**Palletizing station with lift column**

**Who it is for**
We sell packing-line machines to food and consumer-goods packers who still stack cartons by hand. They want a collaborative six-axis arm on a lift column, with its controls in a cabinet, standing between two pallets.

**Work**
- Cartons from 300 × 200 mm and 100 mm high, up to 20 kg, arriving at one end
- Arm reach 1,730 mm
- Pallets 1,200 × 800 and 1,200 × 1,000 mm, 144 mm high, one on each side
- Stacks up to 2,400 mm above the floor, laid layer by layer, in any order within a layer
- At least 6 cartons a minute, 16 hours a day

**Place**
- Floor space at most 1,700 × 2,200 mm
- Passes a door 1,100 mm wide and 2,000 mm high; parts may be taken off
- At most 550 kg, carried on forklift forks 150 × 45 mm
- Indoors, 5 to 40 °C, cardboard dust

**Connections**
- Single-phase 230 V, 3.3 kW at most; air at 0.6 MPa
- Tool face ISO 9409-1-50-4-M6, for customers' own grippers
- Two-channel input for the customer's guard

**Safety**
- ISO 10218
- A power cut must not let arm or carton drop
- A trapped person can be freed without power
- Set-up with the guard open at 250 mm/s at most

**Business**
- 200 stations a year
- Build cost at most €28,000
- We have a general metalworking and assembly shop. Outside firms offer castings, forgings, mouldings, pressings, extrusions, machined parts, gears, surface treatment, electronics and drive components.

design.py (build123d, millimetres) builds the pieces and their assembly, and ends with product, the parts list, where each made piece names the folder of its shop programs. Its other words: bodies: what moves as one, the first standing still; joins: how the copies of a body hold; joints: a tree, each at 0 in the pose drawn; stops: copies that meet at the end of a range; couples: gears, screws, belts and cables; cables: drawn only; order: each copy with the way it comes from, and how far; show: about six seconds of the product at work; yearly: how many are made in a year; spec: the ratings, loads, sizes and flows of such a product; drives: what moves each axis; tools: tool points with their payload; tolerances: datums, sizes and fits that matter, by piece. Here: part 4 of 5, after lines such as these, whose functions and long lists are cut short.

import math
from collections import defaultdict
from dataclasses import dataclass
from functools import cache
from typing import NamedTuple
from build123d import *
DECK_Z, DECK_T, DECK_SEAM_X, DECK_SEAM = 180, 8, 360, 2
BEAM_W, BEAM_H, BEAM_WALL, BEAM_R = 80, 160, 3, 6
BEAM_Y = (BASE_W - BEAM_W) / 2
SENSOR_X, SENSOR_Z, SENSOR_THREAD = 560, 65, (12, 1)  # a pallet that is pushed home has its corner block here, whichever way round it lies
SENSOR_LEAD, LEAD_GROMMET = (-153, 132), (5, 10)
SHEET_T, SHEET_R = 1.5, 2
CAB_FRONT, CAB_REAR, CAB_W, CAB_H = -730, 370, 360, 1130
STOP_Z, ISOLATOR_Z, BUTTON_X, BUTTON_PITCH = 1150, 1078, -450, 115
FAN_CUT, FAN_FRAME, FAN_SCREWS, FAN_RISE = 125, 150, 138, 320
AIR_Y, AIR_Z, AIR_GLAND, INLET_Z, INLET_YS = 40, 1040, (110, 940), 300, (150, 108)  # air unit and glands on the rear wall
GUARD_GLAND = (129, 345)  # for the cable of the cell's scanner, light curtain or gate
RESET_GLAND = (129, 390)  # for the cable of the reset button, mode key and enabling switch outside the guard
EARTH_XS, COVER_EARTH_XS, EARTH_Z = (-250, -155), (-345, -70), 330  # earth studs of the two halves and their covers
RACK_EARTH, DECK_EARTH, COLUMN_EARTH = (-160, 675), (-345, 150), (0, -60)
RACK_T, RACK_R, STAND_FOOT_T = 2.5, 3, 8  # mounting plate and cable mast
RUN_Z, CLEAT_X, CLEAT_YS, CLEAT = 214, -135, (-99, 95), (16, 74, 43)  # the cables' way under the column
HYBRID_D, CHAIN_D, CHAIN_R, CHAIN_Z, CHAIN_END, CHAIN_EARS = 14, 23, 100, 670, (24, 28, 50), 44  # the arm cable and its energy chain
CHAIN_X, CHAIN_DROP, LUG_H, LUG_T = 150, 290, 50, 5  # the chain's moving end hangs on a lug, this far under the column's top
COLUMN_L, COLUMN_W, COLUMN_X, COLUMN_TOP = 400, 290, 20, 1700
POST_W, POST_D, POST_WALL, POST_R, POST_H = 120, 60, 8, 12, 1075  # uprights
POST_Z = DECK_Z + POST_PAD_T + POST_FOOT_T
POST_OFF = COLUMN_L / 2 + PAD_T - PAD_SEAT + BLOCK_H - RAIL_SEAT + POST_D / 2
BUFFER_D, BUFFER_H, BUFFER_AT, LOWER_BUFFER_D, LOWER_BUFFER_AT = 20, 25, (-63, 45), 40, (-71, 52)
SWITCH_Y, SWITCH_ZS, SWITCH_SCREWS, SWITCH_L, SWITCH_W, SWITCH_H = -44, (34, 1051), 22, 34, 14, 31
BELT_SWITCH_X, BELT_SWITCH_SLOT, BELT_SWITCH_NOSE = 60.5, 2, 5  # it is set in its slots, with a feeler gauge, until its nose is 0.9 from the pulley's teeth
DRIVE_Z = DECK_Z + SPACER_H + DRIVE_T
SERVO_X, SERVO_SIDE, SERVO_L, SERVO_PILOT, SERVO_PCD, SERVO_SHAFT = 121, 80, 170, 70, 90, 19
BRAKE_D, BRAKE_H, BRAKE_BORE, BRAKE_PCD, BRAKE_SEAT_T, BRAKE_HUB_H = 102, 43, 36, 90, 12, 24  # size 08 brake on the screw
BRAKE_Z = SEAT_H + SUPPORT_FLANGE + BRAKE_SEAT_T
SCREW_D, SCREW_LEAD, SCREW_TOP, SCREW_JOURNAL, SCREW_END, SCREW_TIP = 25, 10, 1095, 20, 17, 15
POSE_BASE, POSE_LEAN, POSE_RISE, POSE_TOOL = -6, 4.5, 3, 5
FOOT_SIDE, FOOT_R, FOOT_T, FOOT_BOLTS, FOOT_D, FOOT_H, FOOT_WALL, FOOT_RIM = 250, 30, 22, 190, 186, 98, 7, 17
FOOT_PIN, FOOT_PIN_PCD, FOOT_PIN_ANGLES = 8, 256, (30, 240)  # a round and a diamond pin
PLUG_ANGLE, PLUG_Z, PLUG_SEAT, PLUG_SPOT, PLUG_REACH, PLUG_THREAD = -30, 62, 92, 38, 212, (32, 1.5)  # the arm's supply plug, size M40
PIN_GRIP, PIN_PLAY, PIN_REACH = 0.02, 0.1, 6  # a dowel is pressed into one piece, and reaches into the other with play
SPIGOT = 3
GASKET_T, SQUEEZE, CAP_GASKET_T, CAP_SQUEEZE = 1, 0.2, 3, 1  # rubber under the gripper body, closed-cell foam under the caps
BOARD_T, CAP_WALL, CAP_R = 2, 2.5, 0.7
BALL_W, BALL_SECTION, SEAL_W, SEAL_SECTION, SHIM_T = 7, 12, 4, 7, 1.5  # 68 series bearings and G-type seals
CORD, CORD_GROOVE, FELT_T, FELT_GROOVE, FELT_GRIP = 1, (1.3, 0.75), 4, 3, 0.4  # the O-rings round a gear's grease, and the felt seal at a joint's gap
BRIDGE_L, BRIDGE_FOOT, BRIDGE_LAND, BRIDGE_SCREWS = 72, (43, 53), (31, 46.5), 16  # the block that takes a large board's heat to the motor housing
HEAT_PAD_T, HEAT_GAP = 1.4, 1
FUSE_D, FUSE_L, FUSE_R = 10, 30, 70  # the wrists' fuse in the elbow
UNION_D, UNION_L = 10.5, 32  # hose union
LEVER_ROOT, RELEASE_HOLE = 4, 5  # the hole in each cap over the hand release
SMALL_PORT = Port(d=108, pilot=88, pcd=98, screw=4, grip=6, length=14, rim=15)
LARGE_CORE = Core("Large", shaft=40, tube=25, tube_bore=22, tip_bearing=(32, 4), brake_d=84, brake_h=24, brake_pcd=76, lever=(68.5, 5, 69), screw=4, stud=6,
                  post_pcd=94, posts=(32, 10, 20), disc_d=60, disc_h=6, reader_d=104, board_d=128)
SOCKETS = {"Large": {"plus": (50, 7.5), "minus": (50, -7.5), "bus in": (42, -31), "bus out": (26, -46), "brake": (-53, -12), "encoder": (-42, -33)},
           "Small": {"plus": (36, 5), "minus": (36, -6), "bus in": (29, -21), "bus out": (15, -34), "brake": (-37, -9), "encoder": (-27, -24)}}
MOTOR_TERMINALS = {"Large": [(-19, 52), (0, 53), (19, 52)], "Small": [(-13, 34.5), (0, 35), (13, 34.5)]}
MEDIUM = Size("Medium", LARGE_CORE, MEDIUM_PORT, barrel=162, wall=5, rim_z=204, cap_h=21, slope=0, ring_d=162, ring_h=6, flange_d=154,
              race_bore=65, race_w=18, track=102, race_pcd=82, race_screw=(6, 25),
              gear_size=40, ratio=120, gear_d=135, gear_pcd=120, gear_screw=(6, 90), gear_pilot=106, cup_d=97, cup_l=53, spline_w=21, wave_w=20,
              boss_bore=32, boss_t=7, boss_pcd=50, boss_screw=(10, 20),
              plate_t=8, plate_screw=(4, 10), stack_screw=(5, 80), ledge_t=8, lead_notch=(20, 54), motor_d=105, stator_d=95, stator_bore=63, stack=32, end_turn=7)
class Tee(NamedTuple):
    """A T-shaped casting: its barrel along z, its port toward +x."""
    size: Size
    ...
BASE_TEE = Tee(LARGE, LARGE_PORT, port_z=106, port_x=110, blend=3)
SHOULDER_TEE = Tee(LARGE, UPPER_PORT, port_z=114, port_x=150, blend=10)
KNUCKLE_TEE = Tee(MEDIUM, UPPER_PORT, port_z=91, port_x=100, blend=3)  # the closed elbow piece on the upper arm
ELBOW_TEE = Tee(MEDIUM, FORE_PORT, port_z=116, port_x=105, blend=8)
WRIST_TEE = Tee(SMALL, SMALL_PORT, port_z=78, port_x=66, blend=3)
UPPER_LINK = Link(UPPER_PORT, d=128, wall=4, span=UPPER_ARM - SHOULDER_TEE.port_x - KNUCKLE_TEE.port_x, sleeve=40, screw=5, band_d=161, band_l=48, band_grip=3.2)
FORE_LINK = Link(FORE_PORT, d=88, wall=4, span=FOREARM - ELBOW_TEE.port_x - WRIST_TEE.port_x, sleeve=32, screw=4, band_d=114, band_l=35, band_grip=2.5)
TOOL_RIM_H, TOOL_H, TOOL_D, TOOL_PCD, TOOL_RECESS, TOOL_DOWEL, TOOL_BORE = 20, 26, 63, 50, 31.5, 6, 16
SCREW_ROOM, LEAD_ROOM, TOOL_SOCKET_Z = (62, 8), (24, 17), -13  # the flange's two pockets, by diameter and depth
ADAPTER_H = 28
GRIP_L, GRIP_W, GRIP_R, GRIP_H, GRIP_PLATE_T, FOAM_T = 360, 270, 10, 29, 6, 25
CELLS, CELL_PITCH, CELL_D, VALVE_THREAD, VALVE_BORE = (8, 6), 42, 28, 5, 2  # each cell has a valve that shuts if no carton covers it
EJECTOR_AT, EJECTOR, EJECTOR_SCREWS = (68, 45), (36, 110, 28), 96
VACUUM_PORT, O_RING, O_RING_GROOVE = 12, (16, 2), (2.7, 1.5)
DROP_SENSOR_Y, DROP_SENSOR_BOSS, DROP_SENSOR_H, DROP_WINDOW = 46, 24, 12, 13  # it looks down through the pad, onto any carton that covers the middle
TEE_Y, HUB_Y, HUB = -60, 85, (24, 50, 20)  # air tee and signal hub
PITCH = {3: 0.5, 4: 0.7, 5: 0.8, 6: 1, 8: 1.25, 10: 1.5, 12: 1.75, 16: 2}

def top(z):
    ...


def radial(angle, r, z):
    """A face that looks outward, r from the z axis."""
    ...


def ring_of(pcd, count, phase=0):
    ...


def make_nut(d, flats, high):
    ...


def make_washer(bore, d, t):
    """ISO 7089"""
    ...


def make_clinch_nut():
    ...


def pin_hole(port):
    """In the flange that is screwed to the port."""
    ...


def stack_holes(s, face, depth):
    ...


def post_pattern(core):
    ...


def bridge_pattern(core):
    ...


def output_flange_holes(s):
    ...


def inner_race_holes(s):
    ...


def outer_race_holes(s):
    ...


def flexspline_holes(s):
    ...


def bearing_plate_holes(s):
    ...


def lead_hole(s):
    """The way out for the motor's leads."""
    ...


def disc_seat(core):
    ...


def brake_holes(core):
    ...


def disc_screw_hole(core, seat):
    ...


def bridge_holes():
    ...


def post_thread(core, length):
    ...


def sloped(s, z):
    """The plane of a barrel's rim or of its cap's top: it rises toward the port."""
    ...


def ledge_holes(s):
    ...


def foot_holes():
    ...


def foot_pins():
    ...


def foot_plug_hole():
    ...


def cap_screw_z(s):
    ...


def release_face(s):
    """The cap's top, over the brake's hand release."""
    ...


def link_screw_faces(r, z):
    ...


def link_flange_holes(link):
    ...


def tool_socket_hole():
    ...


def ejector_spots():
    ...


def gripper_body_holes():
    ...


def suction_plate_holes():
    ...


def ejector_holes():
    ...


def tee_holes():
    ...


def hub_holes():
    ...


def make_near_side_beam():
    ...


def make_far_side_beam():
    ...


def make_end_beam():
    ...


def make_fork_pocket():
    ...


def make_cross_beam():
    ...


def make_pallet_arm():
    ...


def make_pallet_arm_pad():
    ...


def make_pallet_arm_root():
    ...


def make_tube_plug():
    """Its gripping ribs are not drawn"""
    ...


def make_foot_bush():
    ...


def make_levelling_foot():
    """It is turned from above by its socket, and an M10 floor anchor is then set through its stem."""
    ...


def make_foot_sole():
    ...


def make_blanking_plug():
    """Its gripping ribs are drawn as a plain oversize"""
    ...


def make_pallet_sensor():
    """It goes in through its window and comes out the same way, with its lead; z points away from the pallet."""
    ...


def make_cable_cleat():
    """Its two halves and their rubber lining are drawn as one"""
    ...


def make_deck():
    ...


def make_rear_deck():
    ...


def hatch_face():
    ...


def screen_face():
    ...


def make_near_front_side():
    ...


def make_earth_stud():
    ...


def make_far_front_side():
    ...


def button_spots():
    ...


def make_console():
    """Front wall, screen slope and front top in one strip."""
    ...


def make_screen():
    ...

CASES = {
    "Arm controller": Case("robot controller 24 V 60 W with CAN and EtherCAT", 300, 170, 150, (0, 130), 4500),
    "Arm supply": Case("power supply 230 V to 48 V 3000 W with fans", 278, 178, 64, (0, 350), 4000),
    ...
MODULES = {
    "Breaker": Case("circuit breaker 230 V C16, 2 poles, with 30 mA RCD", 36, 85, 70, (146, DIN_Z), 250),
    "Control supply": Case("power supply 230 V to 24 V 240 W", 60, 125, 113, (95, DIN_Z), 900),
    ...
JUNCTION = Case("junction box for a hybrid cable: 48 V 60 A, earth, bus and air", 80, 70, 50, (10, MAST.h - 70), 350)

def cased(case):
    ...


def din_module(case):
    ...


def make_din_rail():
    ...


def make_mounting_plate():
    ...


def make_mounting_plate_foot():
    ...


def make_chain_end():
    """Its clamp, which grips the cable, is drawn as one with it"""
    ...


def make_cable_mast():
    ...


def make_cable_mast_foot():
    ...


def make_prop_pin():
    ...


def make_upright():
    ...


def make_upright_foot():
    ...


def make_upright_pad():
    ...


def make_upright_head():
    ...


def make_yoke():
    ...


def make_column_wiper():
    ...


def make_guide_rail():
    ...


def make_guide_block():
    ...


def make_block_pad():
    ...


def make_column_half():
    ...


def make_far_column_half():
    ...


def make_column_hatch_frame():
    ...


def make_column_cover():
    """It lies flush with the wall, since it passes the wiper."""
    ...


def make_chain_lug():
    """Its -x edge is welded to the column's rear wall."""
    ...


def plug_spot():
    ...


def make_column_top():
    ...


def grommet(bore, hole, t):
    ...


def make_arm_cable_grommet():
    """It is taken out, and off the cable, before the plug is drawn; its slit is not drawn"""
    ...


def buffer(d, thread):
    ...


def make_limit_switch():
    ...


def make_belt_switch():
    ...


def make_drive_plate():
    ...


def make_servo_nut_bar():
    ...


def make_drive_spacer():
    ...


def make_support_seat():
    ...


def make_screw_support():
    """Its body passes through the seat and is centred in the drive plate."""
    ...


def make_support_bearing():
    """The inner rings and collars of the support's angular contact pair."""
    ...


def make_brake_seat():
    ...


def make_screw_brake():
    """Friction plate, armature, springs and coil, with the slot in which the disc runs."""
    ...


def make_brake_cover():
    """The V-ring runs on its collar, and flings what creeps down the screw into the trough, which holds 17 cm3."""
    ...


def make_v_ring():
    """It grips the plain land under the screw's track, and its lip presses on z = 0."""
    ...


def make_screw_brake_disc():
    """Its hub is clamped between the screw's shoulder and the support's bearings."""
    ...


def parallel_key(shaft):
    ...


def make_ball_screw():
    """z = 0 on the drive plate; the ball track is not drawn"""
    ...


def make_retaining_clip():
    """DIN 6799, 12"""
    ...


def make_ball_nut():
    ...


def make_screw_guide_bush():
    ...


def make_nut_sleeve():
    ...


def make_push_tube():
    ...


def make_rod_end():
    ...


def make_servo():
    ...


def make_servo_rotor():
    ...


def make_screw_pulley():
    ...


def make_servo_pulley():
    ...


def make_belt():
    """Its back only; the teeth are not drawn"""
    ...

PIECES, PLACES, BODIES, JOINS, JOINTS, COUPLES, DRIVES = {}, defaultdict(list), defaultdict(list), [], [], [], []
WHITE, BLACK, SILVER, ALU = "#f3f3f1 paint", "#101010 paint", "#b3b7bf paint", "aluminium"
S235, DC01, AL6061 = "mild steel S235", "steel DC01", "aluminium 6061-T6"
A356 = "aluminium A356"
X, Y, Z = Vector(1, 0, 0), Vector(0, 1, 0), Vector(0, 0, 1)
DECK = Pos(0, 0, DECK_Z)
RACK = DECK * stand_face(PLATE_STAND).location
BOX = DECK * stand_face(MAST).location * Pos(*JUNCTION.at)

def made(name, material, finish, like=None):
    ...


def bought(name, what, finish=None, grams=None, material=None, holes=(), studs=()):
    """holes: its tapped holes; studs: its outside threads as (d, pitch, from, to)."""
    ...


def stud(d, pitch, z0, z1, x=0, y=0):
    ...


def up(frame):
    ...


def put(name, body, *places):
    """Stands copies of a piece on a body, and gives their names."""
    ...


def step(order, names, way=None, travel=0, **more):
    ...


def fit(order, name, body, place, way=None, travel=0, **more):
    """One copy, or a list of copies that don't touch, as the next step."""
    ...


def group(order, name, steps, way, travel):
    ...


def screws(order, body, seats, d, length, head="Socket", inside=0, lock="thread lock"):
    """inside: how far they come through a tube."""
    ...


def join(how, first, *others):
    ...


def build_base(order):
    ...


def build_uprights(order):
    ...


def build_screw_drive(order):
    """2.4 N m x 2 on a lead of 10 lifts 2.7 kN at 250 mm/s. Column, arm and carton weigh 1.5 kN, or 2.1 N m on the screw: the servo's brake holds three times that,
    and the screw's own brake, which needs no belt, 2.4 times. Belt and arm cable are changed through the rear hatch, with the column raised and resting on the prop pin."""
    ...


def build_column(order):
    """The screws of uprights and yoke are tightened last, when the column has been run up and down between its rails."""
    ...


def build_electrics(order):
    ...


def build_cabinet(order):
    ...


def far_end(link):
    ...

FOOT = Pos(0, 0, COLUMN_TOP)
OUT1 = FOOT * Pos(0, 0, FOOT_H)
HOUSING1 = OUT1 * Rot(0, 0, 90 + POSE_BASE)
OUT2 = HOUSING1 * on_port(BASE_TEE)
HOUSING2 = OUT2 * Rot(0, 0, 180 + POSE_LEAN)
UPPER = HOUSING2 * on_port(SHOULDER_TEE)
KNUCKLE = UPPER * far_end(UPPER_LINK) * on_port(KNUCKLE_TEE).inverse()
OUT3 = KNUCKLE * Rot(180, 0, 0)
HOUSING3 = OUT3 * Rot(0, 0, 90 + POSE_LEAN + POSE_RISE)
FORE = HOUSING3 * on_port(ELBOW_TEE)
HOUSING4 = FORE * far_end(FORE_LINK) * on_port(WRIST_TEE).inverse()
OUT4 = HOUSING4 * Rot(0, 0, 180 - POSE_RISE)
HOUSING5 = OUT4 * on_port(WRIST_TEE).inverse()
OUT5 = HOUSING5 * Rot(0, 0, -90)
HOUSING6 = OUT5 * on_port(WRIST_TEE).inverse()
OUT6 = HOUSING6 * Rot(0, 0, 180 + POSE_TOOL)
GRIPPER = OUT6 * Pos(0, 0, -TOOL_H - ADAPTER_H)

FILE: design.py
class Joint(NamedTuple):
    name: str
    tee: Tee
    casting: str
    output: Location
    output_body: str
    housing: Location
    housing_body: str
    ring: str
    range: tuple
    speed: float


# The ranges are the joints' own; the controller's limits keep the links clear of each other, of the column and of the cabinet
BEND = 90 - POSE_LEAN - POSE_RISE
ARM = [Joint("base", BASE_TEE, "Base housing", OUT1, "column", HOUSING1, "shoulder", "Grey large", (-360 - POSE_BASE, 360 - POSE_BASE), 120),
       Joint("shoulder", SHOULDER_TEE, "Shoulder housing", OUT2, "shoulder", HOUSING2, "upper arm", "Large", (-360 - POSE_LEAN, 360 - POSE_LEAN), 120),
       Joint("elbow", ELBOW_TEE, "Elbow housing", OUT3, "upper arm", HOUSING3, "forearm", "Medium", (BEND - 160, BEND + 160), 150),
       Joint("wrist 1", WRIST_TEE, "Wrist housing", OUT4, "wrist 1 link", HOUSING4, "forearm", "Small", (-360, 360), 180),
       Joint("wrist 2", WRIST_TEE, "Wrist housing", OUT5, "wrist 2 link", HOUSING5, "wrist 1 link", "Small", (-360, 360), 180),
       Joint("wrist 3", WRIST_TEE, "Wrist housing", OUT6, "tool", HOUSING6, "wrist 2 link", "Grey small", (-360, 360), 180)]
RING_FINISH = {"Grey large": "#c9cbcc plastic", "Large": "black plastic", "Medium": "white plastic", "Small": "black plastic", "Grey small": "#c9cbcc plastic"}

# Per size: motor, rated and peak N m at the joint, and grams of stator, rotor, circular spline, flexspline, wave generator, outer and inner race
# At the joint the motors give 900, 340 and 80 N m, at 120, 150 and 180 degrees a second; the large gear bears 819 on average and 1147 at peak
RATINGS = {"Large": ("48 V 2700 W 8 N m 3200 rpm", 810, 1140, (1650, 620, 1200, 360, 800, 1200, 1050)),
           "Medium": ("48 V 1260 W 4 N m 3000 rpm", 340, 600, (900, 330, 900, 270, 600, 800, 600)),
           "Small": ("48 V 350 W 1.1 N m 3000 rpm", 80, 200, (260, 85, 220, 85, 140, 250, 160))}
# Per core: rotor bearing, tip bearing, brake, and grams of a rotor bearing's ring, the brake, its disc and its lever
CORE_PARTS = {"Large": ("ball bearing 6808-2RS 40 x 52 x 7", "ball bearing 6705-2RS 25 x 32 x 4", "10 N m 18 W", (17, 620, 110, 14)),
              "Small": ("ball bearing 6805-2RS 25 x 37 x 7", "ball bearing 15 x 20 x 3.5, thin section, shielded", "1.5 N m 7 W", (11, 150, 25, 7))}


def hose_height(s):
    """The air hose crosses the drive board just under the cap."""
    return s.cap_z + s.cap_h - CAP_WALL - (UNION_D if s.core is LARGE_CORE else 6) / 2 - 1 - s.slope / 2


def union_middle(s):
    return Vector(s.barrel / 5, 0, hose_height(s))


def fuse_spot():
    return ring_of(2 * FUSE_R, 1, 12)[0]


def encoder_name(core):
    return f"dual absolute encoder {core.disc_d} mm, 20 bit on the output and 17 bit on the motor"


def code_disc(order, core, side, seat, body, frame):
    name = bought(f"{core.name} {side} encoder disc", encoder_name(core), "chrome", core.disc_d / 2, holes=[disc_screw_hole(core, seat)])
    fit(order, name, body, frame, up(frame), 30)
    screws(order, body, [frame * radial(0, seat / 2 + 5, core.disc_h / 2).location], 3, 5, "Set")


def build_motor(order, j, rotor_body):
    """The motor cartridge: motor, its bearings, wave generator and brake."""
    s, c, at, body, way = j.tee.size, j.tee.size.core, j.housing, j.housing_body, up(j.housing)
    motor, _, _, grams = RATINGS[s.name]
    ball, tip, brake, core_grams = CORE_PARTS[c.name]
    motor, brake = f"frameless servo motor {s.stator_d} mm, {motor}", f"spring-applied disc brake 48 V {brake}, with hand release"
    steps, shaft_steps, plate_steps, wave_steps = [], [], [], []
    housing = fit(steps, made(f"{s.name} motor housing", AL6061, ALU), body, at)
    stator_copy = fit(steps, bought(f"{s.name} stator", motor, "copper", grams[0]), body, at, -way, 90)
    join("glue", housing, stator_copy)  # with heat-conducting epoxy, since the housing outgrows the iron by 0.1 when hot
    outlet = at * lead_hole(s).face.location
    join("press", housing, fit(steps, bought(f"{s.name} lead bush", f"insulating cable bush {lead_hole(s).d:g} mm", "black rubber", 0.2, "silicone rubber"), body, outlet, up(outlet), 20))
    fit(steps, bought(f"{c.name} shim ring", f"bearing shim ring {c.shaft + BALL_SECTION} mm, 1.3 to 1.7 thick in steps of 0.05", "steel", 4), body, at * Pos(0, 0, s.rear_z + BALL_W), -way, 90)
    shaft = fit(shaft_steps, made(f"{s.name} rotor shaft", "alloy steel 42CrMo4", "blackened steel"), rotor_body, at)
    rotor_copy = fit(shaft_steps, bought(f"{s.name} rotor", motor, "dark grey steel", grams[1]), rotor_body, at, way, 110)
    join("glue", shaft, rotor_copy)
    for z, side in ((s.front_z, -1), (s.rear_z, 1)):
        inner = put(bought(f"{c.name} rotor bearing inner ring", ball, "steel", core_grams[0]), rotor_body, at * Pos(0, 0, z))
        step(shaft_steps, inner + put(bought(f"{c.name} rotor bearing outer ring", ball, "steel", core_grams[0]), body, at * Pos(0, 0, z)), way * side, 60)
        join("press", shaft, *inner)
    tip_seat = at * Pos(0, 0, s.disc_z - c.tip_bearing[1])
    outer = put(bought(f"{c.name} tip bearing outer ring", tip, "steel", c.tube / 6), rotor_body, tip_seat)
    step(shaft_steps, outer + put(bought(f"{c.name} tip bearing inner ring", tip, "steel", c.tube / 10), j.output_body, tip_seat), way, 20)
    join("press", shaft, *outer)
    group(steps, f"{j.name} rotor", shaft_steps, -way, 130)
    front = fit(plate_steps, made(f"{s.name} bearing plate", AL6061, ALU), body, at)
    seal = lambda d: bought(f"Shaft seal {d}", f"rotary shaft seal G {d} x {d + SEAL_SECTION} x {SEAL_W}", "black rubber", 3, "rubber NBR")
    join("press", front, fit(plate_steps, seal(c.shaft), body, at * Pos(0, 0, s.gear_z - 0.5), way, 30))
    group(steps, f"{j.name} bearing plate", plate_steps, -way, 50)
    screws(steps, body, bearing_plate_holes(s)[1].seats(at), *s.plate_screw)
    wave = fit(wave_steps, bought(f"{s.name} wave generator", gear_name(s), "steel", grams[4]), rotor_body, at)
    join("press", wave, fit(wave_steps, seal(c.tube), rotor_body, at * Pos(0, 0, s.wave_z), -way, 20))
    group(steps, f"{j.name} wave generator", wave_steps, -way, 40)
    on_top = at * Pos(0, 0, s.brake_z)
    disc = put(bought(f"{c.name} brake disc", brake, "steel", core_grams[2]), rotor_body, on_top)
    lever = put(bought(f"{c.name} brake lever", brake, "zinc steel", core_grams[3]), body, on_top)
    step(steps, put(bought(f"{c.name} brake", brake, "blackened steel", core_grams[1]), body, on_top) + disc + lever, way, 50)
    screws(steps, body, brake_holes(c).seats(on_top), c.screw, c.brake_h + c.stud)
    join("press", shaft, wave)
    code_disc(steps, c, "motor", disc_seat(c), rotor_body, at * Pos(0, 0, s.disc_z))
    group(order, f"{j.name} motor", steps, way, s.tube_top - s.wave_z + 10)
    return stator_copy, rotor_copy, wave


def pin(order, port, flange, body, frame):
    """It clocks a flange on its port before the screws go in, and backs up their friction."""
    size = f"{port.screw}x{port.grip + PIN_REACH}"
    join("press", flange, fit(order, bought(f"Dowel {size}", f"ISO2338 {size}"), body, frame * Pos(*pin_hole(port).at[0], -PIN_REACH), up(frame), 30))


def diamond(d):
    return bought(f"Diamond pin {d}", f"diamond locating pin {d} x {2 * d}", "steel", d / 2)


def cord(order, bore, body, frame, z, way):
    """An O-ring in its recess at the face z; way as for the recess."""
    name = bought(f"O-ring {bore}x{CORD}", f"ORING {bore}x{CORD}")
    fit(order, name, body, frame * Pos(0, 0, z + way * CORD_GROOVE[1] / 2), up(frame), 220)


def build_heat_bridge(order, body, at, s):
    foot, way = at * Pos(0, 0, s.brake_z), up(at)
    bridge = fit(order, made("Heat bridge", AL6061, ALU), body, foot, way, 90)
    screws(order, body, bridge_holes().seats(foot), 4, 40)
    pad = bought("Thermal pad", f"thermal pad {BRIDGE_L} x {BRIDGE_LAND[1] - BRIDGE_LAND[0]}, 3 W/m K, self-adhesive", "light grey rubber", 4, "silicone rubber")
    join("glue", bridge, fit(order, pad, body, at * Pos(0, 0, s.board_z - HEAT_GAP), way, 50))


def gear_name(s):
    return f"strain wave gear CSG-{s.gear_size}-{s.ratio}, size {s.gear_size}, ratio {s.ratio}"


def build_joint(order, j):
    """Bearing, gear, motor and brake are clamped into one unit on the bench; its output encoder is then set, and it is run in.
    The unit is screwed to its port in the open, and the housing is slid over it. It comes off the same way back, without being turned."""
    s, c, at, body, out, out_body, way = j.tee.size, j.tee.size.core, j.housing, j.housing_body, j.output, j.output_body, up(j.housing)
    _, rated, peak, grams = RATINGS[s.name]
    steps, race = [], f"sealed crossed roller bearing {s.race_bore} x {s.gear_d} x {s.race_w}"
    flange = fit(steps, made(f"{s.name} output flange", "aluminium 7075-T6", ALU), out_body, out)
    pin(steps, s.port, flange, out_body, out)
    join("press", flange, fit(steps, made(f"{s.name} cable tube", "stainless steel 304", "steel"), out_body, out, way, 50))
    cord(steps, s.race_bore, out_body, out, s.race_z, 1)
    step(steps, put(bought(f"{s.name} output bearing inner ring", race, "steel", grams[6], holes=inner_race_holes(s)), out_body, out)
         + put(bought(f"{s.name} output bearing outer ring", race, "steel", grams[5], holes=outer_race_holes(s)), body, at), way, s.tube_top)
    screws(steps, out_body, output_flange_holes(s)[1].seats(out), *s.race_screw)
    flex = fit(steps, bought(f"{s.name} flexspline", gear_name(s), "steel", grams[3]), out_body, out, way, s.tube_top)
    screws(steps, out_body, flexspline_holes(s).seats(out), *s.boss_screw)
    cord(steps, s.gear_pilot, body, at, s.race_top, 1)
    fit(steps, made(f"{s.name} gear housing", AL6061, ALU), body, at, way, s.tube_top)
    cord(steps, s.gear_pilot, body, at, s.spline_z, -1)
    fit(steps, bought(f"{s.name} circular spline", gear_name(s), "steel", grams[2]), body, at, way, s.tube_top)
    cord(steps, s.gear_pilot, body, at, s.gear_z, -1)
    stator_copy, rotor_copy, wave = build_motor(steps, j, f"{j.name} rotor")
    screws(steps, body, stack_holes(s, top(s.ledge_z), s.plate_t).seats(at), *s.stack_screw)

    def posts(into, level, z):
        length = c.posts[level]
        name = bought(f"Hex post M{c.screw}x{length}", f"hexagon spacer M{c.screw} x {length}, male and female", "brass", length * c.screw / 14,
                      holes=[post_thread(c, length)], studs=[stud(c.screw, PITCH[c.screw], 0, -c.stud)])
        fit(into, name, body, [at * Pos(x, y, z) for x, y in post_pattern(c)], way, 70)

    posts(steps, 0, s.brake_z)
    fit(steps, bought(f"{c.name} encoder board", encoder_name(c), "green plastic", c.disc_d / 2), body, at * Pos(0, 0, s.reader_z), way, 50)
    code_disc(steps, c, "output", c.tube - PIN_GRIP, out_body, out * Pos(0, 0, s.tube_top - c.disc_h))
    posts(steps, 1, s.reader_z + BOARD_T)
    group(order, f"{j.name} unit", steps, way, 40)
    screws(order, out_body, output_flange_holes(s)[0].seats(out), s.port.screw, s.port.length)
    ring = []
    felt = bought(f"{s.name} felt seal", f"felt sealing ring {s.flange_d} x {s.ring_d - 3} x {FELT_T}", "dark grey felt", 2, "felt")
    join("press", fit(ring, made(f"{j.ring} slide ring", "acetal (POM)", RING_FINISH[j.ring], like=f"{s.name} slide ring"), out_body, out), fit(ring, felt, out_body, out, way, 20))
    group(order, f"{j.name} slide ring", ring, way, s.post_top + 10)
    housing = fit(order, made(j.casting, A356, WHITE), body, at, way, s.post_top + 10)
    screws(order, body, ledge_holes(s).seats(at), *s.gear_screw)
    if bridge_pattern(c):
        build_heat_bridge(order, body, at, s)
    fit(order, made(f"{c.name} drive board", "FR4", "green plastic"), body, at * Pos(0, 0, s.board_z), way, 50)
    posts(order, 2, s.board_z + BOARD_T)
    if c is LARGE_CORE:  # the hose parts here, to let the board or the joint come off
        fit(order, bought("Hose union", "push-in union for 6 mm hose", "black plastic", 5), body, at * Pos(union_middle(s)) * Rot(0, 90, 0), way, 50)
    if s is MEDIUM:  # where the 48 V cores step down from 6 to 2.5 mm2
        fit(order, bought("Wrist fuse", "in-line fuse 58 V DC 20 A in its holder", "black plastic", 12), body, at * Pos(*fuse_spot(), s.board_z + 1 - FUSE_L), way, 60)
    join("glue", housing, fit(order, made(f"{s.name} cap gasket", "foam", "black foam"), body, at * sloped(s, s.rim_z).location, way, 50))
    lid = fit(order, made(f"{s.name} cap", "ABS", SILVER), body, at * Pos(0, 0, s.cap_z), way, 60)
    screws(order, body, [at * Pos(x, y, s.cap_z + cap_screw_z(s)) for x, y in post_pattern(c)], c.screw, 8, "Button", lock="nylon patch")
    release, plug = at * Pos(0, 0, s.cap_z) * release_face(s).location, bought("Release plug", f"rubber blanking plug {RELEASE_HOLE} mm", "light grey rubber", 0.2, "rubber EPDM")
    join("snap", lid, fit(order, plug, body, release, up(release), 20))

    housing_moves = j.tee is not WRIST_TEE
    on, moves = (out_body, body) if housing_moves else (body, out_body)
    JOINTS.extend([{"name": j.name, "type": "hinge", "on": on, "moves": moves, "at": (at * Pos(0, 0, s.race_z + s.race_w / 2)).position, "axis": way, "range": j.range},
                   {"name": f"{j.name} rotor", "type": "hinge", "on": body, "moves": f"{j.name} rotor", "at": (at * Pos(0, 0, s.stack_z)).position, "axis": way}])
    COUPLES.append({"follows": f"{j.name} rotor", "drive": j.name, "ratio": s.ratio if housing_moves else -s.ratio, "between": [wave, flex], "unit": True})
    DRIVES.append({"joint": j.name, "by": [stator_copy, rotor_copy], "rated": rated, "peak": peak, "speed": j.speed, "brake": True})


def build_flange(order, name, link, body, frame):
    """A link's flange is screwed to its port before the tube is there."""
    steps = []
    flange = fit(steps, made(f"{name} flange", AL6061, ALU), body, frame)
    pin(steps, link.port, flange, body, frame)
    group(order, flange.lower(), steps, up(frame), 30)
    screws(order, body, link_flange_holes(link)[0].seats(frame), link.port.screw, link.port.length)


def build_link(order, name, link, body, frame, far_steps):
    """The tube is bonded onto the near flange, and what stands on the far flange is bonded into it."""
    p, ends = link.port, [frame, frame * far_end(link)]
    build_flange(order, name, link, body, ends[0])
    tube = fit(order, made(f"{name} tube", AL6061, WHITE), body, frame * Pos(0, 0, p.grip), up(frame), link.sleeve + 10)
    build_flange(far_steps, name, link, body, ends[1])
    group(order, f"{name.lower()} end", far_steps, up(frame), link.sleeve + 10)
    join("glue", tube, f"{name} flange-1", f"{name} flange-2")
    for face in link_screw_faces(link.d / 2, p.grip + link.sleeve / 2):
        for end in ends:
            screws(order, body, [end * face.location], link.screw, 2 * link.screw, "Button")
    fit(order, made(f"{name} band", "rubber EPDM", "black rubber"), body, ends, in_place="opened")


def build_arm(order):
    first, second = [Vector(x, y, COLUMN_TOP - FOOT_PIN) for x, y in foot_pins()]
    join("press", "Column top-1", fit(order, bought(f"Dowel {FOOT_PIN}x{2 * FOOT_PIN}", f"ISO2338 {FOOT_PIN}x{2 * FOOT_PIN}"), "column", Pos(first), Z, 20),
         fit(order, diamond(FOOT_PIN), "column", Plane(second, x_dir=first - second, z_dir=Z).location, Z, 20))
    fit(order, made("Foot", A356, WHITE), "column", FOOT, Z, 40)
    fit(order, bought("Washer M12", "ISO7089 M12"), "column", foot_holes().seats(FOOT), Z, 20)
    screws(order, "column", foot_holes().seats(FOOT * Pos(0, 0, 2.5)), 12, 35)
    socket, plug = FOOT * foot_plug_hole().face.location, "angled hybrid connector M40: 48 V 70 A, earth, six signal contacts and air"
    fit(order, bought("Arm socket", plug, "white plastic", 190, studs=[stud(*PLUG_THREAD, 0, -8)]), "column", socket, up(socket), 30)
    fit(order, bought("Arm plug", plug, "black plastic", 50), "column", socket, up(socket), 30)
    build_joint(order, ARM[0])
    build_joint(order, ARM[1])
    elbow = []
    fit(elbow, made("Elbow piece", A356, WHITE), "upper arm", KNUCKLE)
    build_link(order, "Upper arm", UPPER_LINK, "upper arm", UPPER, elbow)
    build_joint(order, ARM[2])
    wrist, socket = [], OUT6 * tool_socket_hole().face.location
    fit(wrist, made("Tool flange", AL6061, ALU), "tool", OUT6)
    fit(wrist, bought("Tool socket", "panel socket M8, 4 pins, 24 V and CAN", "chrome", 8, studs=[stud(8, 1, 0, -6)]), "tool", socket, up(socket), 20)
    for j in ARM[:2:-1]:
        build_joint(wrist, j)
    build_link(order, "Forearm", FORE_LINK, "forearm", FORE, wrist)


PLATE_Z = -GRIP_H - GASKET_T + SQUEEZE - GRIP_PLATE_T
TOOL_POINT = (GRIPPER * Pos(0, 0, PLATE_Z - FOAM_T)).position


def build_gripper(order):
    """At 0.06 MPa of vacuum each covered cell holds 37 N: 740 N on a carton of 300 x 200, nearly four times its 20 kg, and 1.6 kN on all 44.
    
    The first layer is laid with the arm turned over (base half round, shoulder and elbow bent the other way), which clears the supply plug by 25 on both sides;
    bent as drawn, the upper arm would meet that plug over the near pallet, so there the controller keeps the shoulder under 105."""
    steps, adapter_steps = [], []
    fit(steps, made("Gripper body", AL6061, "#141414 paint"), "tool", GRIPPER)
    ejectors = [GRIPPER * Pos(*spot) for spot in ejector_spots()]
    fit(steps, bought("O-ring", "ORING {}x{}".format(*O_RING)), "tool", [at * Pos(0, 0, O_RING_GROOVE[1] / 2) for at in ejectors], Z, 20)
    ejector = "multistage vacuum ejector 24 V, 100 l/min for 63 l/min at 0.4 MPa, normally open, with check valve, blow-off valve and vacuum switch"
    fit(steps, bought("Vacuum ejector", ejector, "black plastic", 190), "tool", ejectors, Z, 30)
    sensor = bought("Drop sensor", "photoelectric sensor M12 with background suppression, 24 V, 10 to 50 mm", "chrome", 20, studs=[stud(*SENSOR_THREAD, 0, -GRIP_H)])
    fit(steps, sensor, "tool", GRIPPER * Pos(0, DROP_SENSOR_Y), Z, 50)
    tee, hub = GRIPPER * Pos(0, TEE_Y), GRIPPER * Pos(0, HUB_Y)
    fit(steps, bought("Air tee", "push-in tee for 6 mm hose", "black plastic", 10), "tool", tee, Z, 20)
    fit(steps, bought("Signal hub", "CAN signal hub 24 V with three M8 ports", "black plastic", 45), "tool", hub, Z, 20)
    screws(steps, "tool", tee_holes().seats(tee) + hub_holes().seats(hub) + [seat for at in ejectors for seat in ejector_holes().seats(at)], 3, 18, lock="nylon patch")
    adapter = fit(adapter_steps, made("Gripper adapter", AL6061, ALU), "tool", GRIPPER)
    for k, z in ((1, ADAPTER_H), (-1, 0)):  # one keys it to the tool flange, the other to the body
        join("press", adapter, fit(adapter_steps, diamond(TOOL_DOWEL), "tool", GRIPPER * Pos(k * TOOL_PCD / 2, 0, z - k * TOOL_DOWEL) * Rot(90 - 90 * k, 0, 0), Z * k, 20))
    group(steps, "gripper adapter", adapter_steps, Z, 30)
    fit(steps, made("Gripper gasket", "rubber EPDM", "black rubber"), "tool", GRIPPER * Pos(0, 0, -GRIP_H - GASKET_T), -Z, 20)
    sheet = fit(steps, made("Suction plate", AL6061, ALU), "tool", GRIPPER * Pos(0, 0, PLATE_Z), -Z, 20)
    screws(steps, "tool", suction_plate_holes()[0].seats(GRIPPER * Pos(0, 0, PLATE_Z + 0.2)), 4, 16, "Countersunk")
    valve = bought("Cell valve", "vacuum flow check valve M5 with ball and sieve", "brass", 2, studs=[stud(VALVE_THREAD, PITCH[VALVE_THREAD], 0, -GRIP_PLATE_T)])
    fit(steps, valve, "tool", suction_plate_holes()[1].seats(GRIPPER * Pos(0, 0, PLATE_Z)), -Z, 20)
    join("glue", sheet, fit(steps, made("Suction foam", "foam", "black foam"), "tool", GRIPPER * Pos(0, 0, PLATE_Z - FOAM_T), -Z, 20))  # self-adhesive; it peels off when worn
    group(order, "gripper", steps, -Z, 40)
    screws(order, "tool", gripper_body_holes()[0].seats(GRIPPER), 6, 60, inside=FOAM_T)


ORDER = []
for build in (build_base, build_uprights, build_screw_drive, build_column, build_electrics, build_cabinet, build_arm, build_gripper):
    build(ORDER)


# ================================================================ Cables and hoses
# Their lugs, small plugs, ties and ducts are left out
CABLES, BEND_R = [], 3.2  # diameters
AIR_D, BUS_D, TOOL_LEAD_D, LEAD_D, EARTH_D, SIGNAL_D, AIR_FEED_D = 6, 3.5, 2.8, 1.8, 3.5, 4, 8
POWER_D = {"Large": 4.4, "Small": 2.6}  # PTFE cores of 6 and 2.5 mm2
PHASE_D = {"Large": 3.4, "Medium": 2.6, "Small": 1.8}  # and of 4, 2.5 and 1 mm2
COLOURS = {"air": "#2a6fd6 plastic", "plus": "#c0281e plastic", "minus": "black plastic", "bus": "#6b3fa0 plastic", "earth": "#8fb523 plastic", "motor": "#e07818 plastic", "mains": "black rubber", "signal": "light grey plastic"}
LANES = {"air": 180, "plus": 60, "minus": -45, "bus": -90}  # where each line lies in a joint's hollow shaft
DROPS = {"Large": {"air": 0, "plus": 12, "minus": -12, "bus": -28}, "Small": {"air": 0, "plus": 27, "minus": -27, "bus": -64}}  # and where it passes the board's edge


def on(body, frame, *points):
    return [(body, (frame * Pos(*point)).position) for point in points]


def fixed(*points):
    return on("base", Location(), *points)


def cable(d, kind, corners, bend=BEND_R):
    """Runs straight from corner to corner, each a body and a point, with an arc at each."""
    ways = [(b - a).normalized() for (_, a), (_, b) in zip(corners, corners[1:])]
    through = [[*corners[0], ways[0]]]
    for (body, corner), before, after in zip(corners[1:], ways, ways[1:]):
        angle = before.get_angle(after)
        if angle < 0.1:
            through.append([body, corner, before])
            continue
        axis, steps = Axis((0, 0, 0), before.cross(after)), math.ceil(angle / 46)
        spoke = before.cross(axis.direction) * bend * d
        centre = corner - before * bend * d * math.tan(math.radians(angle / 2)) - spoke
        through += [[body, centre + spoke.rotate(axis, angle * k / steps), before.rotate(axis, angle * k / steps)] for k in range(steps + 1)]
    CABLES.append({"d": d, "finish": COLOURS[kind], "through": through + [[*corners[-1], ways[-1]]]})


# ---------------------------------------------------------------- In the arm
def polar(r, angle):
    return ring_of(2 * r, 1, angle)[0]


def lane(j, line, d):
    bore = j.tee.size.core.tube_bore
    return polar((bore - d) / 2 - bore / 30, LANES[line])


def over_board(s, pad, d):
    """The height at which a line crosses the board, and its way up from its pad; the hose has no pad."""
    if pad is None:
        return hose_height(s), []
    z = s.board_z + BOARD_T
    return z + BEND_R * d + 1, [(*pad, z), (*pad, z + BEND_R * d + 1)]


def pad_of(j, line, end):
    return SOCKETS[j.tee.size.core.name].get(f"bus {end}" if line == "bus" else line)


def down_shaft(j, line, d, end):
    """From the board through the hollow shaft to the output face; the line twists along the shaft."""
    z, rise = over_board(j.tee.size, pad_of(j, line, end), d)
    return on(j.housing_body, j.housing, *rise, (*lane(j, line, d), z)) + on(j.output_body, j.housing, (*lane(j, line, d), SPIGOT))


def down_barrel(j, line, d, end, aim):
    """From the board down the barrel's wall, and out of the port toward the point aimed at."""
    s, (_, y, level) = j.tee.size, (j.housing.inverse() * Pos(aim)).position
    z, rise = over_board(s, pad_of(j, line, end), d)
    r = s.barrel / 2 - s.wall - d / 2 - 1
    drop, x = polar(r, DROPS[s.core.name][line]), min(r, j.tee.port_x - SPIGOT - BEND_R * d)
    drop, straight = (fuse_spot(), FUSE_L + 4) if s is MEDIUM and line == "plus" else (drop, 12)
    return on(j.housing_body, j.housing, *rise, (*drop, z), (*drop, s.board_z - straight), (x, y, level + 24), (x, y, level))


def turn_into(j, line, d, depth, coming):
    """Where a line that comes across a joint's axis turns into its lane."""
    centre, corner = [(j.housing * Pos(x, y, -depth)).position for x, y in ((0, 0), lane(j, line, d))]
    return corner - up(j.housing) * (corner - centre).dot(coming)


def feeds(line, sizes):
    """The line's corners from the foot's socket to the first board, and from each board to the next."""
    socket, (j1, j2, j3, j4, j5, j6), (d1, d2, d3, d4, d5, d6) = FOOT * foot_plug_hole().face.location * Pos(0, 0, -8), ARM, sizes
    in_foot, in_elbow = turn_into(j1, line, d1, FOOT_H - PLUG_Z, -up(socket)), turn_into(j3, line, d3, KNUCKLE_TEE.port_z, up(UPPER))
    x, y, _ = (socket.inverse() * Pos(in_foot)).position * (0 if line == "air" else 0.7)
    in_forearm = (FORE * Pos(*lane(j4, line, d4))).position
    into_shoulder, into_elbow = down_shaft(j2, line, d2, "in")[::-1], down_shaft(j3, line, d3, "in")[::-1]
    ways = [on("column", socket, (x, y, 0)) + [("column", in_foot)] + down_shaft(j1, line, d1, "in")[::-1],
            down_barrel(j1, line, d2, "out", into_shoulder[0][1]) + into_shoulder,
            down_barrel(j2, line, d3, "out", in_elbow) + [("upper arm", in_elbow)] + into_elbow,
            down_barrel(j3, line, d4, "out", in_forearm) + down_barrel(j4, line, d4, "in", in_forearm)[::-1]]
    for a, b, d in ((j4, j5, d5), (j5, j6, d6)):
        out = down_shaft(a, line, d, "out")
        ways.append(out + down_barrel(b, line, d, "in", out[-1][1])[::-1])
    return ways


def wire_joint(j):
    """Motor phases, brake lead and encoder lead, each round the board's edge to its terminal."""
    s, c, d = j.tee.size, j.tee.size.core, PHASE_D[j.tee.size.name]
    pads, level = MOTOR_TERMINALS[c.name], lead_hole(s).face.origin.Z
    for pad, angle in zip(pads, (210, 90, -30)):
        (x, z), (over, rise) = polar(0.6 * d, angle), over_board(s, pad, d)
        y = pads[1][1] + (2 * BEND_R + 0.8) * d - z
        cable(d, "motor", on(j.housing_body, j.housing, *rise, (x, y, over), (x, y, level + z), (x, (s.stator_d - 5) / 2, level + z)))
    for name, r, angle, z in (("brake", c.brake_d / 2, 192, s.brake_z + c.brake_h / 2), ("encoder", c.post_pcd / 2 + 0.5, 210, s.reader_z + BOARD_T + 2)):
        over, rise = over_board(s, SOCKETS[c.name][name], LEAD_D)
        outside = polar(math.hypot(*SOCKETS[c.name][name]) + 2 * BEND_R * LEAD_D + 0.5, angle)
        cable(LEAD_D, "signal", on(j.housing_body, j.housing, *rise, (*outside, over), (*outside, z), (*polar(r, angle), z)))


def wire_arm():
    power = [POWER_D[j.tee.size.core.name] for j in ARM]
    for line, sizes in (("plus", power), ("minus", power), ("bus", [BUS_D] * 6)):
        for j, d, way in zip(ARM, sizes, feeds(line, sizes)):
            if line == "plus" and j is ARM[3]:  # through the fuse in the elbow
                into, out = on(ARM[2].housing_body, ARM[2].housing, *[(*fuse_spot(), MEDIUM.board_z + 1 - drop) for drop in (0, FUSE_L)])
                cable(d, line, way[:3] + [into])
                way = [out] + way[3:]
            cable(d, line, way)
    for j in ARM:
        wire_joint(j)
    socket = FOOT * foot_plug_hole().face.location
    cable(EARTH_D, "earth", on("column", socket, (5.5, -5, -8), (5.5, -5, -28)) + on("column", FOOT, (*COLUMN_EARTH, 35), (*COLUMN_EARTH, 3.3)))
    to_socket = on("tool", ARM[5].housing, (*lane(ARM[5], "bus", TOOL_LEAD_D), TOOL_SOCKET_Z)) + on("tool", OUT6, (0, SMALL_PORT.d / 2 - 6, TOOL_SOCKET_Z))
    cable(TOOL_LEAD_D, "bus", down_shaft(ARM[5], "bus", TOOL_LEAD_D, "out") + to_socket)
    hose = [corner for way in feeds("air", [AIR_D] * 6) for corner in way] + down_shaft(ARM[5], "air", AIR_D, "out")
    cable(AIR_D, "air", hose + on("tool", ARM[5].housing, (*lane(ARM[5], "air", AIR_D), -6)) + on("tool", GRIPPER, (0, 4, 36), (0, 4, 12), (0, TEE_Y + 16, 12)))


def wire_gripper():
    (x, y), (w, l, h), socket_z = EJECTOR_AT, EJECTOR, TOOL_H + ADAPTER_H + TOOL_SOCKET_Z
    for k in (-1, 1):
        cable(AIR_D, "air", on("tool", GRIPPER, (k * 22, TEE_Y, 12), (k * x, TEE_Y, h / 2), (k * x, y - l / 2 - 10, h / 2)))
        cable(BUS_D, "mains", on("tool", GRIPPER, (k * HUB[0] / 2, HUB_Y, HUB[2] / 2), (k * (x - w / 2), HUB_Y, HUB[2] / 2)))
    cable(BUS_D, "mains", on("tool", GRIPPER, (0, SMALL_PORT.d / 2 + 4, socket_z), (0, HUB_Y, socket_z), (0, HUB_Y, HUB[2])))
    over, port = DROP_SENSOR_H + 13, (HUB_Y - 12, HUB[2] / 2)
    cable(BUS_D, "mains", on("tool", GRIPPER, (0, DROP_SENSOR_Y, DROP_SENSOR_H), (0, DROP_SENSOR_Y, over), (30, DROP_SENSOR_Y, over), (30, *port), (HUB[0] / 2, *port)))


# ---------------------------------------------------------------- In the cabinet
RISER_X, LOOP_Z = -296, 420  # where the runs rise, and the bottom of the arm cable's loop

# The terminals of each unit: along the socket strip of a case, or in the upper and the lower row of a rail module
TERMINALS = {"Arm controller": [["arm", "lift", "24 V", "safety", "io", "screen"]], "Arm supply": [["48 V", "earth", "230 V"]],
             "Lift drive": [["motor", "screw brake", "bus", "belt switch", "encoder", "resistor", "earth", "safe off", "230 V"]], "Lift resistor": [["drive"]], "Brake shunt": [["out", "in"]],
             "IO box": [["bus", "line", "pallet 1", "pallet 2", "limit 1", "limit 2", "button 1", "button 2"]],
             "Breaker": [["in"], ["power", "control"]], "Control supply": [["230 V", "relay"], ["fan", "controller"]],
             "Safety relay": [["contactor", "stop reset", "stop", "24 V"], ["48 V", "safe lines", "guard", "guard reset", "safe off", "controller"]],
             "Contactor": [["in", "relay"], ["lift", "arm"]], "Arm breaker": [["in"], ["out", "relay"]],
             "Terminals": [["plate", "deck", "front", "rear", "isolator"], ["arm", "mains", "lift", "supply"]]}


def terminal(unit, name):
    """The terminal, as a list of the one point from which its cable runs on."""
    case, row = {**CASES, **MODULES}[unit], next(row for row in TERMINALS[unit] if name in row)
    share = (row.index(name) + 0.5) / len(row) - 0.5
    if unit in MODULES:
        x, y, z = share * case.w, (case.h / 2 - 8) * (1 if row is TERMINALS[unit][0] else -1), 0.7 * case.depth
    else:
        x, y, z = (0, share * (case.h - 16), case.depth - 8) if case.h > case.w else (share * (case.w - 16), 20 - case.h / 2, case.depth - 8)
    return [tuple((RACK * Pos(case.at[0] + x, case.at[1] + y, z)).position)]


def wire(d, kind, layer, start, end):
    """Each end's points lead to the wiring layer, at this y, in which the cable runs upright and then across."""
    (xa, _, za), (xb, _, zb) = start[-1], end[-1]
    knee = [(xa, layer, zb)] if min(abs(xa - xb), abs(za - zb)) > 2 * BEND_R * d else []
    start, end = [points + [(points[-1][0], layer, points[-1][2])] * (points[-1][1] != layer) for points in (start, end)]
    cable(d, kind, fixed(*start, *knee, *end[::-1]))


def wire_cabinet():
    t, (x, y), (_, box_y, box_z) = terminal, plug_spot(), (BOX * Pos(0, -JUNCTION.h / 2, JUNCTION.depth / 2)).position
    # The chain rolls up and down by half of the lift's stroke. It is drawn as a round strand, with its bottom on the base
    start, half, beside = CHAIN_X - 2 * CHAIN_R, CHAIN_END[2] / 2, CHAIN_EARS / 2 + 11
    loop = fixed((start, y, LOOP_Z), (CHAIN_X, y, LOOP_Z)) + on("column", FOOT, (CHAIN_X, y, -CHAIN_DROP - half))
    # Between its clamp and the plug the cable is free, with a bow that lets the plug be drawn
    bow = on("column", FOOT, (CHAIN_X, y, 50 - CHAIN_DROP), ((CHAIN_X + x) / 2, y + 40, -CHAIN_DROP / 2), (x, y, -50), (x, y, PLUG_Z - 18))
    cable(HYBRID_D, "mains", fixed((start, y, box_z)) + loop + bow, (CHAIN_R - 0.5) / HYBRID_D)
    cable(CHAIN_D, "minus", fixed((start, y, CHAIN_Z - half)) + loop, (CHAIN_R - 0.5) / CHAIN_D)
    hose_x, hose_y, (gland_y, gland_z) = CAB_REAR - 40, box_y + 14, AIR_GLAND
    cable(AIR_FEED_D, "air", fixed((CAB_REAR + 28, AIR_Y + 26, AIR_Z), (CAB_REAR + 28, gland_y, AIR_Z), (CAB_REAR + 55, gland_y, AIR_Z - 50), (CAB_REAR + 55, gland_y, gland_z), (hose_x, gland_y, gland_z),
                              (hose_x, hose_y, gland_z - 300), (hose_x, hose_y, RUN_Z), (start + beside, hose_y, RUN_Z), (start + beside, hose_y, box_z)))

    def from_box(y, riser):
        return [(start - beside, y, box_z), (start - beside, y, RUN_Z), (RISER_X - riser, y, RUN_Z)]

    def from_rear(x, y, run_y, riser, z=INLET_Z):
        return [(CAB_REAR + x, y, z), (CAB_REAR - 50, y, z), (CAB_REAR - 130, run_y, RUN_Z), (RISER_X - riser, run_y, RUN_Z)]

    def from_servo(z, y, riser):
        return [(SERVO_X, SERVO_SIDE / 2 + 11, DRIVE_Z + z), (SERVO_X, y, DRIVE_Z + z), (SERVO_X, y, RUN_Z), (RISER_X - riser, y, RUN_Z)]

    def from_screw_brake(y, riser):
        z = DRIVE_Z + BRAKE_Z + 30
        return [(0, BRAKE_D / 2, z), (0, y, z), (0, y, RUN_Z), (RISER_X - riser, y, RUN_Z)]

    def from_belt_switch(y, riser):
        return [(BELT_SWITCH_X, 7, RUN_Z), (BELT_SWITCH_X, y, RUN_Z), (RISER_X - riser, y, RUN_Z)]

    def from_pallet_sensor(k, riser):
        x, y = SENSOR_LEAD[0], k * SENSOR_LEAD[1]
        return [(SENSOR_X, k * (BEAM_Y - BEAM_W / 2 - 25), SENSOR_Z), (SENSOR_X, 2 * y, SENSOR_Z), (x, y, SENSOR_Z), (x, y, RUN_Z), (RISER_X - riser, y, RUN_Z)]

    def from_limit_switch(k, run_y, riser):
        x, z = COLUMN_X + POST_OFF - POST_D / 2 - 8 - 8 * k, POST_Z + SWITCH_ZS[k]
        down = [(x, run_y, z)] if k else [(x, run_y / 2, z)]
        return [(x, SWITCH_Y - 7, z), *down, (x, run_y, RUN_Z), (RISER_X - riser, run_y, RUN_Z)]

    def from_front(depth, z):
        return [(CAB_FRONT + depth, 0, z), (CAB_FRONT + depth + 30, 0, z)]

    def from_button(k):
        x, y = button_spots()[k]
        return [(x, y, DECK_Z + CAB_H - 45), (x, y, DECK_Z + CAB_H - 100 + 15 * k)]

    def from_stud(x, z):
        return [(x, CAB_W / 2 - SHEET_T - 2, EARTH_Z + 5), (x, CAB_W / 2 - SHEET_T - 2, z)]

    screen = [tuple((DECK * screen_face().location * Pos(0, 0, z)).position) for z in (-36, -70)]
    fan = [tuple((DECK * hatch_face().location * Pos(0, -FAN_RISE, SHEET_T - 50)).position)]
    rack_earth = [tuple((RACK * Pos(RACK_EARTH[0], RACK_EARTH[1], 12 - RACK_T)).position)]
    deck_earth = [(*DECK_EARTH, DECK_Z + 3.3), (*DECK_EARTH, DECK_Z + 60)]

    for wall, cover in zip(EARTH_XS, COVER_EARTH_XS):
        cable(EARTH_D, "earth", fixed(*[(x, CAB_W / 2 - 5, EARTH_Z - drop) for x, drop in ((wall, 4), (wall, 45), (cover, 45), (cover, 4))]))
    wire(11, "mains", 162, from_rear(-24, INLET_YS[0], 162, 0), t("Terminals", "mains"))
    wire(8, "mains", 0, t("Terminals", "isolator"), from_front(75, ISOLATOR_Z + 15))
    wire(8, "mains", 54, t("Breaker", "in"), from_front(75, ISOLATOR_Z - 15))
    wire(8, "mains", 0, t("Breaker", "power"), t("Contactor", "in"))
    wire(5, "mains", 6, t("Breaker", "control"), t("Control supply", "230 V"))
    wire(8, "mains", 48, t("Contactor", "arm"), t("Arm supply", "230 V"))
    wire(6, "mains", 48, t("Contactor", "lift"), t("Lift drive", "230 V"))
    wire(EARTH_D, "earth", 0, rack_earth, t("Terminals", "plate"))
    wire(EARTH_D, "earth", 0, deck_earth, t("Terminals", "deck"))
    wire(EARTH_D, "earth", 144, from_stud(EARTH_XS[0], EARTH_Z + 70), t("Terminals", "front"))
    wire(EARTH_D, "earth", 152, from_stud(EARTH_XS[1], EARTH_Z + 40), t("Terminals", "rear"))
    wire(EARTH_D, "earth", 54, t("Terminals", "lift"), t("Lift drive", "earth"))
    wire(EARTH_D, "earth", 36, t("Terminals", "supply"), t("Arm supply", "earth"))
    wire(EARTH_D, "earth", -4, from_box(box_y - 3, 4.5), t("Terminals", "arm"))
    wire(10, "plus", 40, t("Arm supply", "48 V"), t("Arm breaker", "in"))
    wire(10, "plus", -14, t("Arm breaker", "out"), t("Brake shunt", "in"))
    wire(10, "plus", 56, from_box(box_y - 14, 16), t("Brake shunt", "out"))
    wire(SIGNAL_D, "plus", 12, t("Arm breaker", "relay"), t("Safety relay", "48 V"))
    wire(SIGNAL_D, "bus", 18, from_box(box_y + 4, 0), t("Arm controller", "arm"))
    wire(SIGNAL_D, "signal", 74, from_box(box_y + 11, -5), t("Safety relay", "safe lines"))
    wire(SIGNAL_D, "signal", 75.5, from_belt_switch(75.5, 20), t("Lift drive", "belt switch"))
    wire(SIGNAL_D, "signal", 89.5, from_screw_brake(89.5, 20), t("Lift drive", "screw brake"))
    wire(8, "motor", 82, from_servo(110, 82, 20), t("Lift drive", "motor"))
    wire(6, "signal", 96, from_servo(130, 96, 20), t("Lift drive", "encoder"))
    wire(6, "motor", 66, t("Lift resistor", "drive"), t("Lift drive", "resistor"))  # with earth and the thermal switch
    wire(5, "bus", 48, t("Arm controller", "lift"), t("Lift drive", "bus"))
    wire(5, "bus", 48, t("Arm controller", "io"), t("IO box", "bus"))
    wire(6, "bus", 54, screen, t("Arm controller", "screen"))
    wire(5, "signal", 120, t("Control supply", "controller"), t("Arm controller", "24 V"))
    wire(SIGNAL_D, "signal", 0, t("Control supply", "relay"), t("Safety relay", "24 V"))
    wire(SIGNAL_D, "signal", 24, t("Control supply", "fan"), fan)
    wire(5, "signal", 42, t("Safety relay", "stop"), from_front(45, STOP_Z))
    wire(SIGNAL_D, "signal", -4, t("Safety relay", "contactor"), t("Contactor", "relay"))  # coils and mirror contacts
    wire(8, "signal", 141, from_rear(40, GUARD_GLAND[0], 141, 30, GUARD_GLAND[1]), t("Safety relay", "guard"))
    wire(6.5, "signal", 151, from_rear(40, RESET_GLAND[0], 151, 40, RESET_GLAND[1]), t("Safety relay", "guard reset"))
    wire(SIGNAL_D, "signal", 54, t("Safety relay", "safe off"), t("Lift drive", "safe off"))
    wire(SIGNAL_D, "signal", 18, t("Safety relay", "controller"), t("Arm controller", "safety"))
    wire(8, "signal", 108, from_rear(40, INLET_YS[1], 108, 20), t("IO box", "line"))
    wire(SIGNAL_D, "signal", 66, from_pallet_sensor(-1, 23), t("IO box", "pallet 1"))
    wire(SIGNAL_D, "signal", 102, from_pallet_sensor(1, 20), t("IO box", "pallet 2"))
    wire(SIGNAL_D, "signal", 118, from_limit_switch(0, -152, 27), t("IO box", "limit 1"))
    wire(SIGNAL_D, "signal", 114, from_limit_switch(1, -158, 31), t("IO box", "limit 2"))
    wire(SIGNAL_D, "signal", -6, from_button(0), t("IO box", "button 1"))
    wire(SIGNAL_D, "signal", 60, from_button(1), t("IO box", "button 2"))
    wire(SIGNAL_D, "signal", 115, from_button(2), t("Safety relay", "stop reset"))


wire_cabinet()
wire_arm()
wire_gripper()


def copies(name, piece):
    return [place * piece for place in PLACES[name]]


if __name__ == "__main__":
    assembly = Compound(children=[
        *copies("Near side beam", make_near_side_beam()),  # Near side beam
        *copies("Cross beam", make_cross_beam()),  # Cross beam
        *copies("Far side beam", make_far_side_beam()),  # Far side beam
        *copies("End beam", make_end_beam()),  # End beam
        *copies("Fork pocket", make_fork_pocket()),  # Fork pocket
        *copies("Deck", make_deck()),  # Deck
        *copies("Rear deck", make_rear_deck()),  # Rear deck
        *copies("Upright pad", make_upright_pad()),  # Upright pad
        *copies("Foot bush", make_foot_bush()),  # Foot bush
        *copies("Pallet arm pad", make_pallet_arm_pad()),  # Pallet arm pad
        *copies("Pallet arm", make_pallet_arm()),  # Pallet arm
        *copies("Pallet arm root", make_pallet_arm_root()),  # Pallet arm root
        *copies("Tube plug", make_tube_plug()),  # Tube plug
        *copies("Blanking plug", make_blanking_plug()),  # Blanking plug
        *copies("Pallet sensor", make_pallet_sensor()),  # Pallet sensor
        *copies("Lead grommet", grommet(*LEAD_GROMMET, DECK_T)),  # Lead grommet
        *copies("Levelling foot", make_levelling_foot()),  # Levelling foot
        *copies("Foot sole", make_foot_sole()),  # Foot sole
        *copies("Upright", make_upright()),  # Upright
        *copies("Upright foot", make_upright_foot()),  # Upright foot
        *copies("Upright head", make_upright_head()),  # Upright head
        *copies("Guide rail", make_guide_rail()),  # Guide rail
        *copies("Lower buffer", buffer(LOWER_BUFFER_D, 8)),  # Lower buffer
        *copies("Limit switch", make_limit_switch()),  # Limit switch
        *copies("Drive plate", make_drive_plate()),  # Drive plate
        *copies("Support seat", make_support_seat()),  # Support seat
        *copies("Screw support", make_screw_support()),  # Screw support
        *copies("Support bearing", make_support_bearing()),  # Support bearing
        *copies("Brake seat", make_brake_seat()),  # Brake seat
        *copies("Screw brake", make_screw_brake()),  # Screw brake
        *copies("Screw brake disc", make_screw_brake_disc()),  # Screw brake disc
        *copies("Brake cover", make_brake_cover()),  # Brake cover
        *copies("V-ring", make_v_ring()),  # V-ring
        *copies("Lift servo", make_servo()),  # Lift servo
        *copies("Lift servo rotor", make_servo_rotor()),  # Lift servo rotor
        *copies("Servo nut bar", make_servo_nut_bar()),  # Servo nut bar
        *copies("Ball screw", make_ball_screw()),  # Ball screw
        *copies("Ball nut", make_ball_nut()),  # Ball nut
        *copies("Brake key", parallel_key(SCREW_JOURNAL)),  # Brake key
        *copies("Screw guide bush", make_screw_guide_bush()),  # Screw guide bush
        *copies("Retaining clip", make_retaining_clip()),  # Retaining clip
        *copies("Push tube", make_push_tube()),  # Push tube
        *copies("Nut sleeve", make_nut_sleeve()),  # Nut sleeve
        *copies("Rod end", make_rod_end()),  # Rod end
        *copies("Bearing locknut", make_nut(SCREW_JOURNAL, 30, 11)),  # Bearing locknut
        *copies("Screw key", parallel_key(SCREW_END)),  # Screw key
        *copies("Screw pulley", make_screw_pulley()),  # Screw pulley
        *copies("Pulley washer", make_washer(6.6, 22, 2)),  # Pulley washer
        *copies("Servo key", parallel_key(SERVO_SHAFT)),  # Servo key
        *copies("Servo pulley", make_servo_pulley()),  # Servo pulley
        *copies("Belt switch", make_belt_switch()),  # Belt switch
        *copies("Belt", make_belt()),  # Belt
        *copies("Drive spacer", make_drive_spacer()),  # Drive spacer
        *copies("Prop pin", make_prop_pin()),  # Prop pin
        *copies("Cable mast", make_cable_mast()),  # Cable mast
        *copies("Cable mast foot", make_cable_mast_foot()),  # Cable mast foot
        *copies("Clinch nut", make_clinch_nut()),  # Clinch nut
        *copies("Chain fixed end", make_chain_end()),  # Chain fixed end
        *copies("Junction box", cased(JUNCTION)),  # Junction box
        *copies("Cable cleat", make_cable_cleat()),  # Cable cleat
        *copies("Column half", make_column_half()),  # Column half
        *copies("Far column half", make_far_column_half()),  # Far column half
        *copies("Column hatch frame", make_column_hatch_frame()),  # Column hatch frame
        *copies("Column cover", make_column_cover()),  # Column cover
        *copies("Chain lug", make_chain_lug()),  # Chain lug
        *copies("Column top", make_column_top()),  # Column top
        *copies("Block pad", make_block_pad()),  # Block pad
        *copies("Guide block", make_guide_block()),  # Guide block
        *copies("Arm cable grommet", make_arm_cable_grommet()),  # Arm cable grommet
        *copies("Chain moving end", make_chain_end()),  # Chain moving end
        *copies("Yoke", make_yoke()),  # Yoke
        *copies("Upper buffer", buffer(BUFFER_D, 6)),  # Upper buffer
        *copies("Column wiper", make_column_wiper()),  # Column wiper
        *copies("Mounting plate", make_mounting_plate()),  # Mounting plate
        *copies("Mounting plate foot", make_mounting_plate_foot()),  # Mounting plate foot
        *copies("Earth stud", make_earth_stud()),  # Earth stud
        *copies("Washer M5", make_washer(5.3, 10, 1)),  # Washer M5
        *copies("Nut M5", make_nut(5, 8, 4.7)),  # Nut M5
        *copies("Arm controller", cased(CASES["Arm controller"])),  # Arm controller
        *copies("Arm supply", cased(CASES["Arm supply"])),  # Arm supply
        *copies("Lift drive", cased(CASES["Lift drive"])),  # Lift drive
        *copies("Lift resistor", cased(CASES["Lift resistor"])),  # Lift resistor
        *copies("Brake shunt", cased(CASES["Brake shunt"])),  # Brake shunt
        *copies("IO box", cased(CASES["IO box"])),  # IO box
        *copies("Top-hat rail", make_din_rail()),  # Top-hat rail
        *copies("Breaker", din_module(MODULES["Breaker"])),  # Breaker
        *copies("Control supply", din_module(MODULES["Control supply"])),  # Control supply
        *copies("Safety relay", din_module(MODULES["Safety relay"])),  # Safety relay
        *copies("Contactor", din_module(MODULES["Contactor"])),  # Contactor
        *copies("Arm breaker", din_module(MODULES["Arm breaker"])),  # Arm breaker
        *copies("Terminals", din_module(MODULES["Terminals"])),  # Terminals
        *copies("Console", make_console()),  # Console
        *copies("Near front side", make_near_front_side()),  # Near front side
        *copies("Far front side", make_far_front_side()),  # Far front side
        *copies("Touchscreen", make_screen()),  # Touchscreen
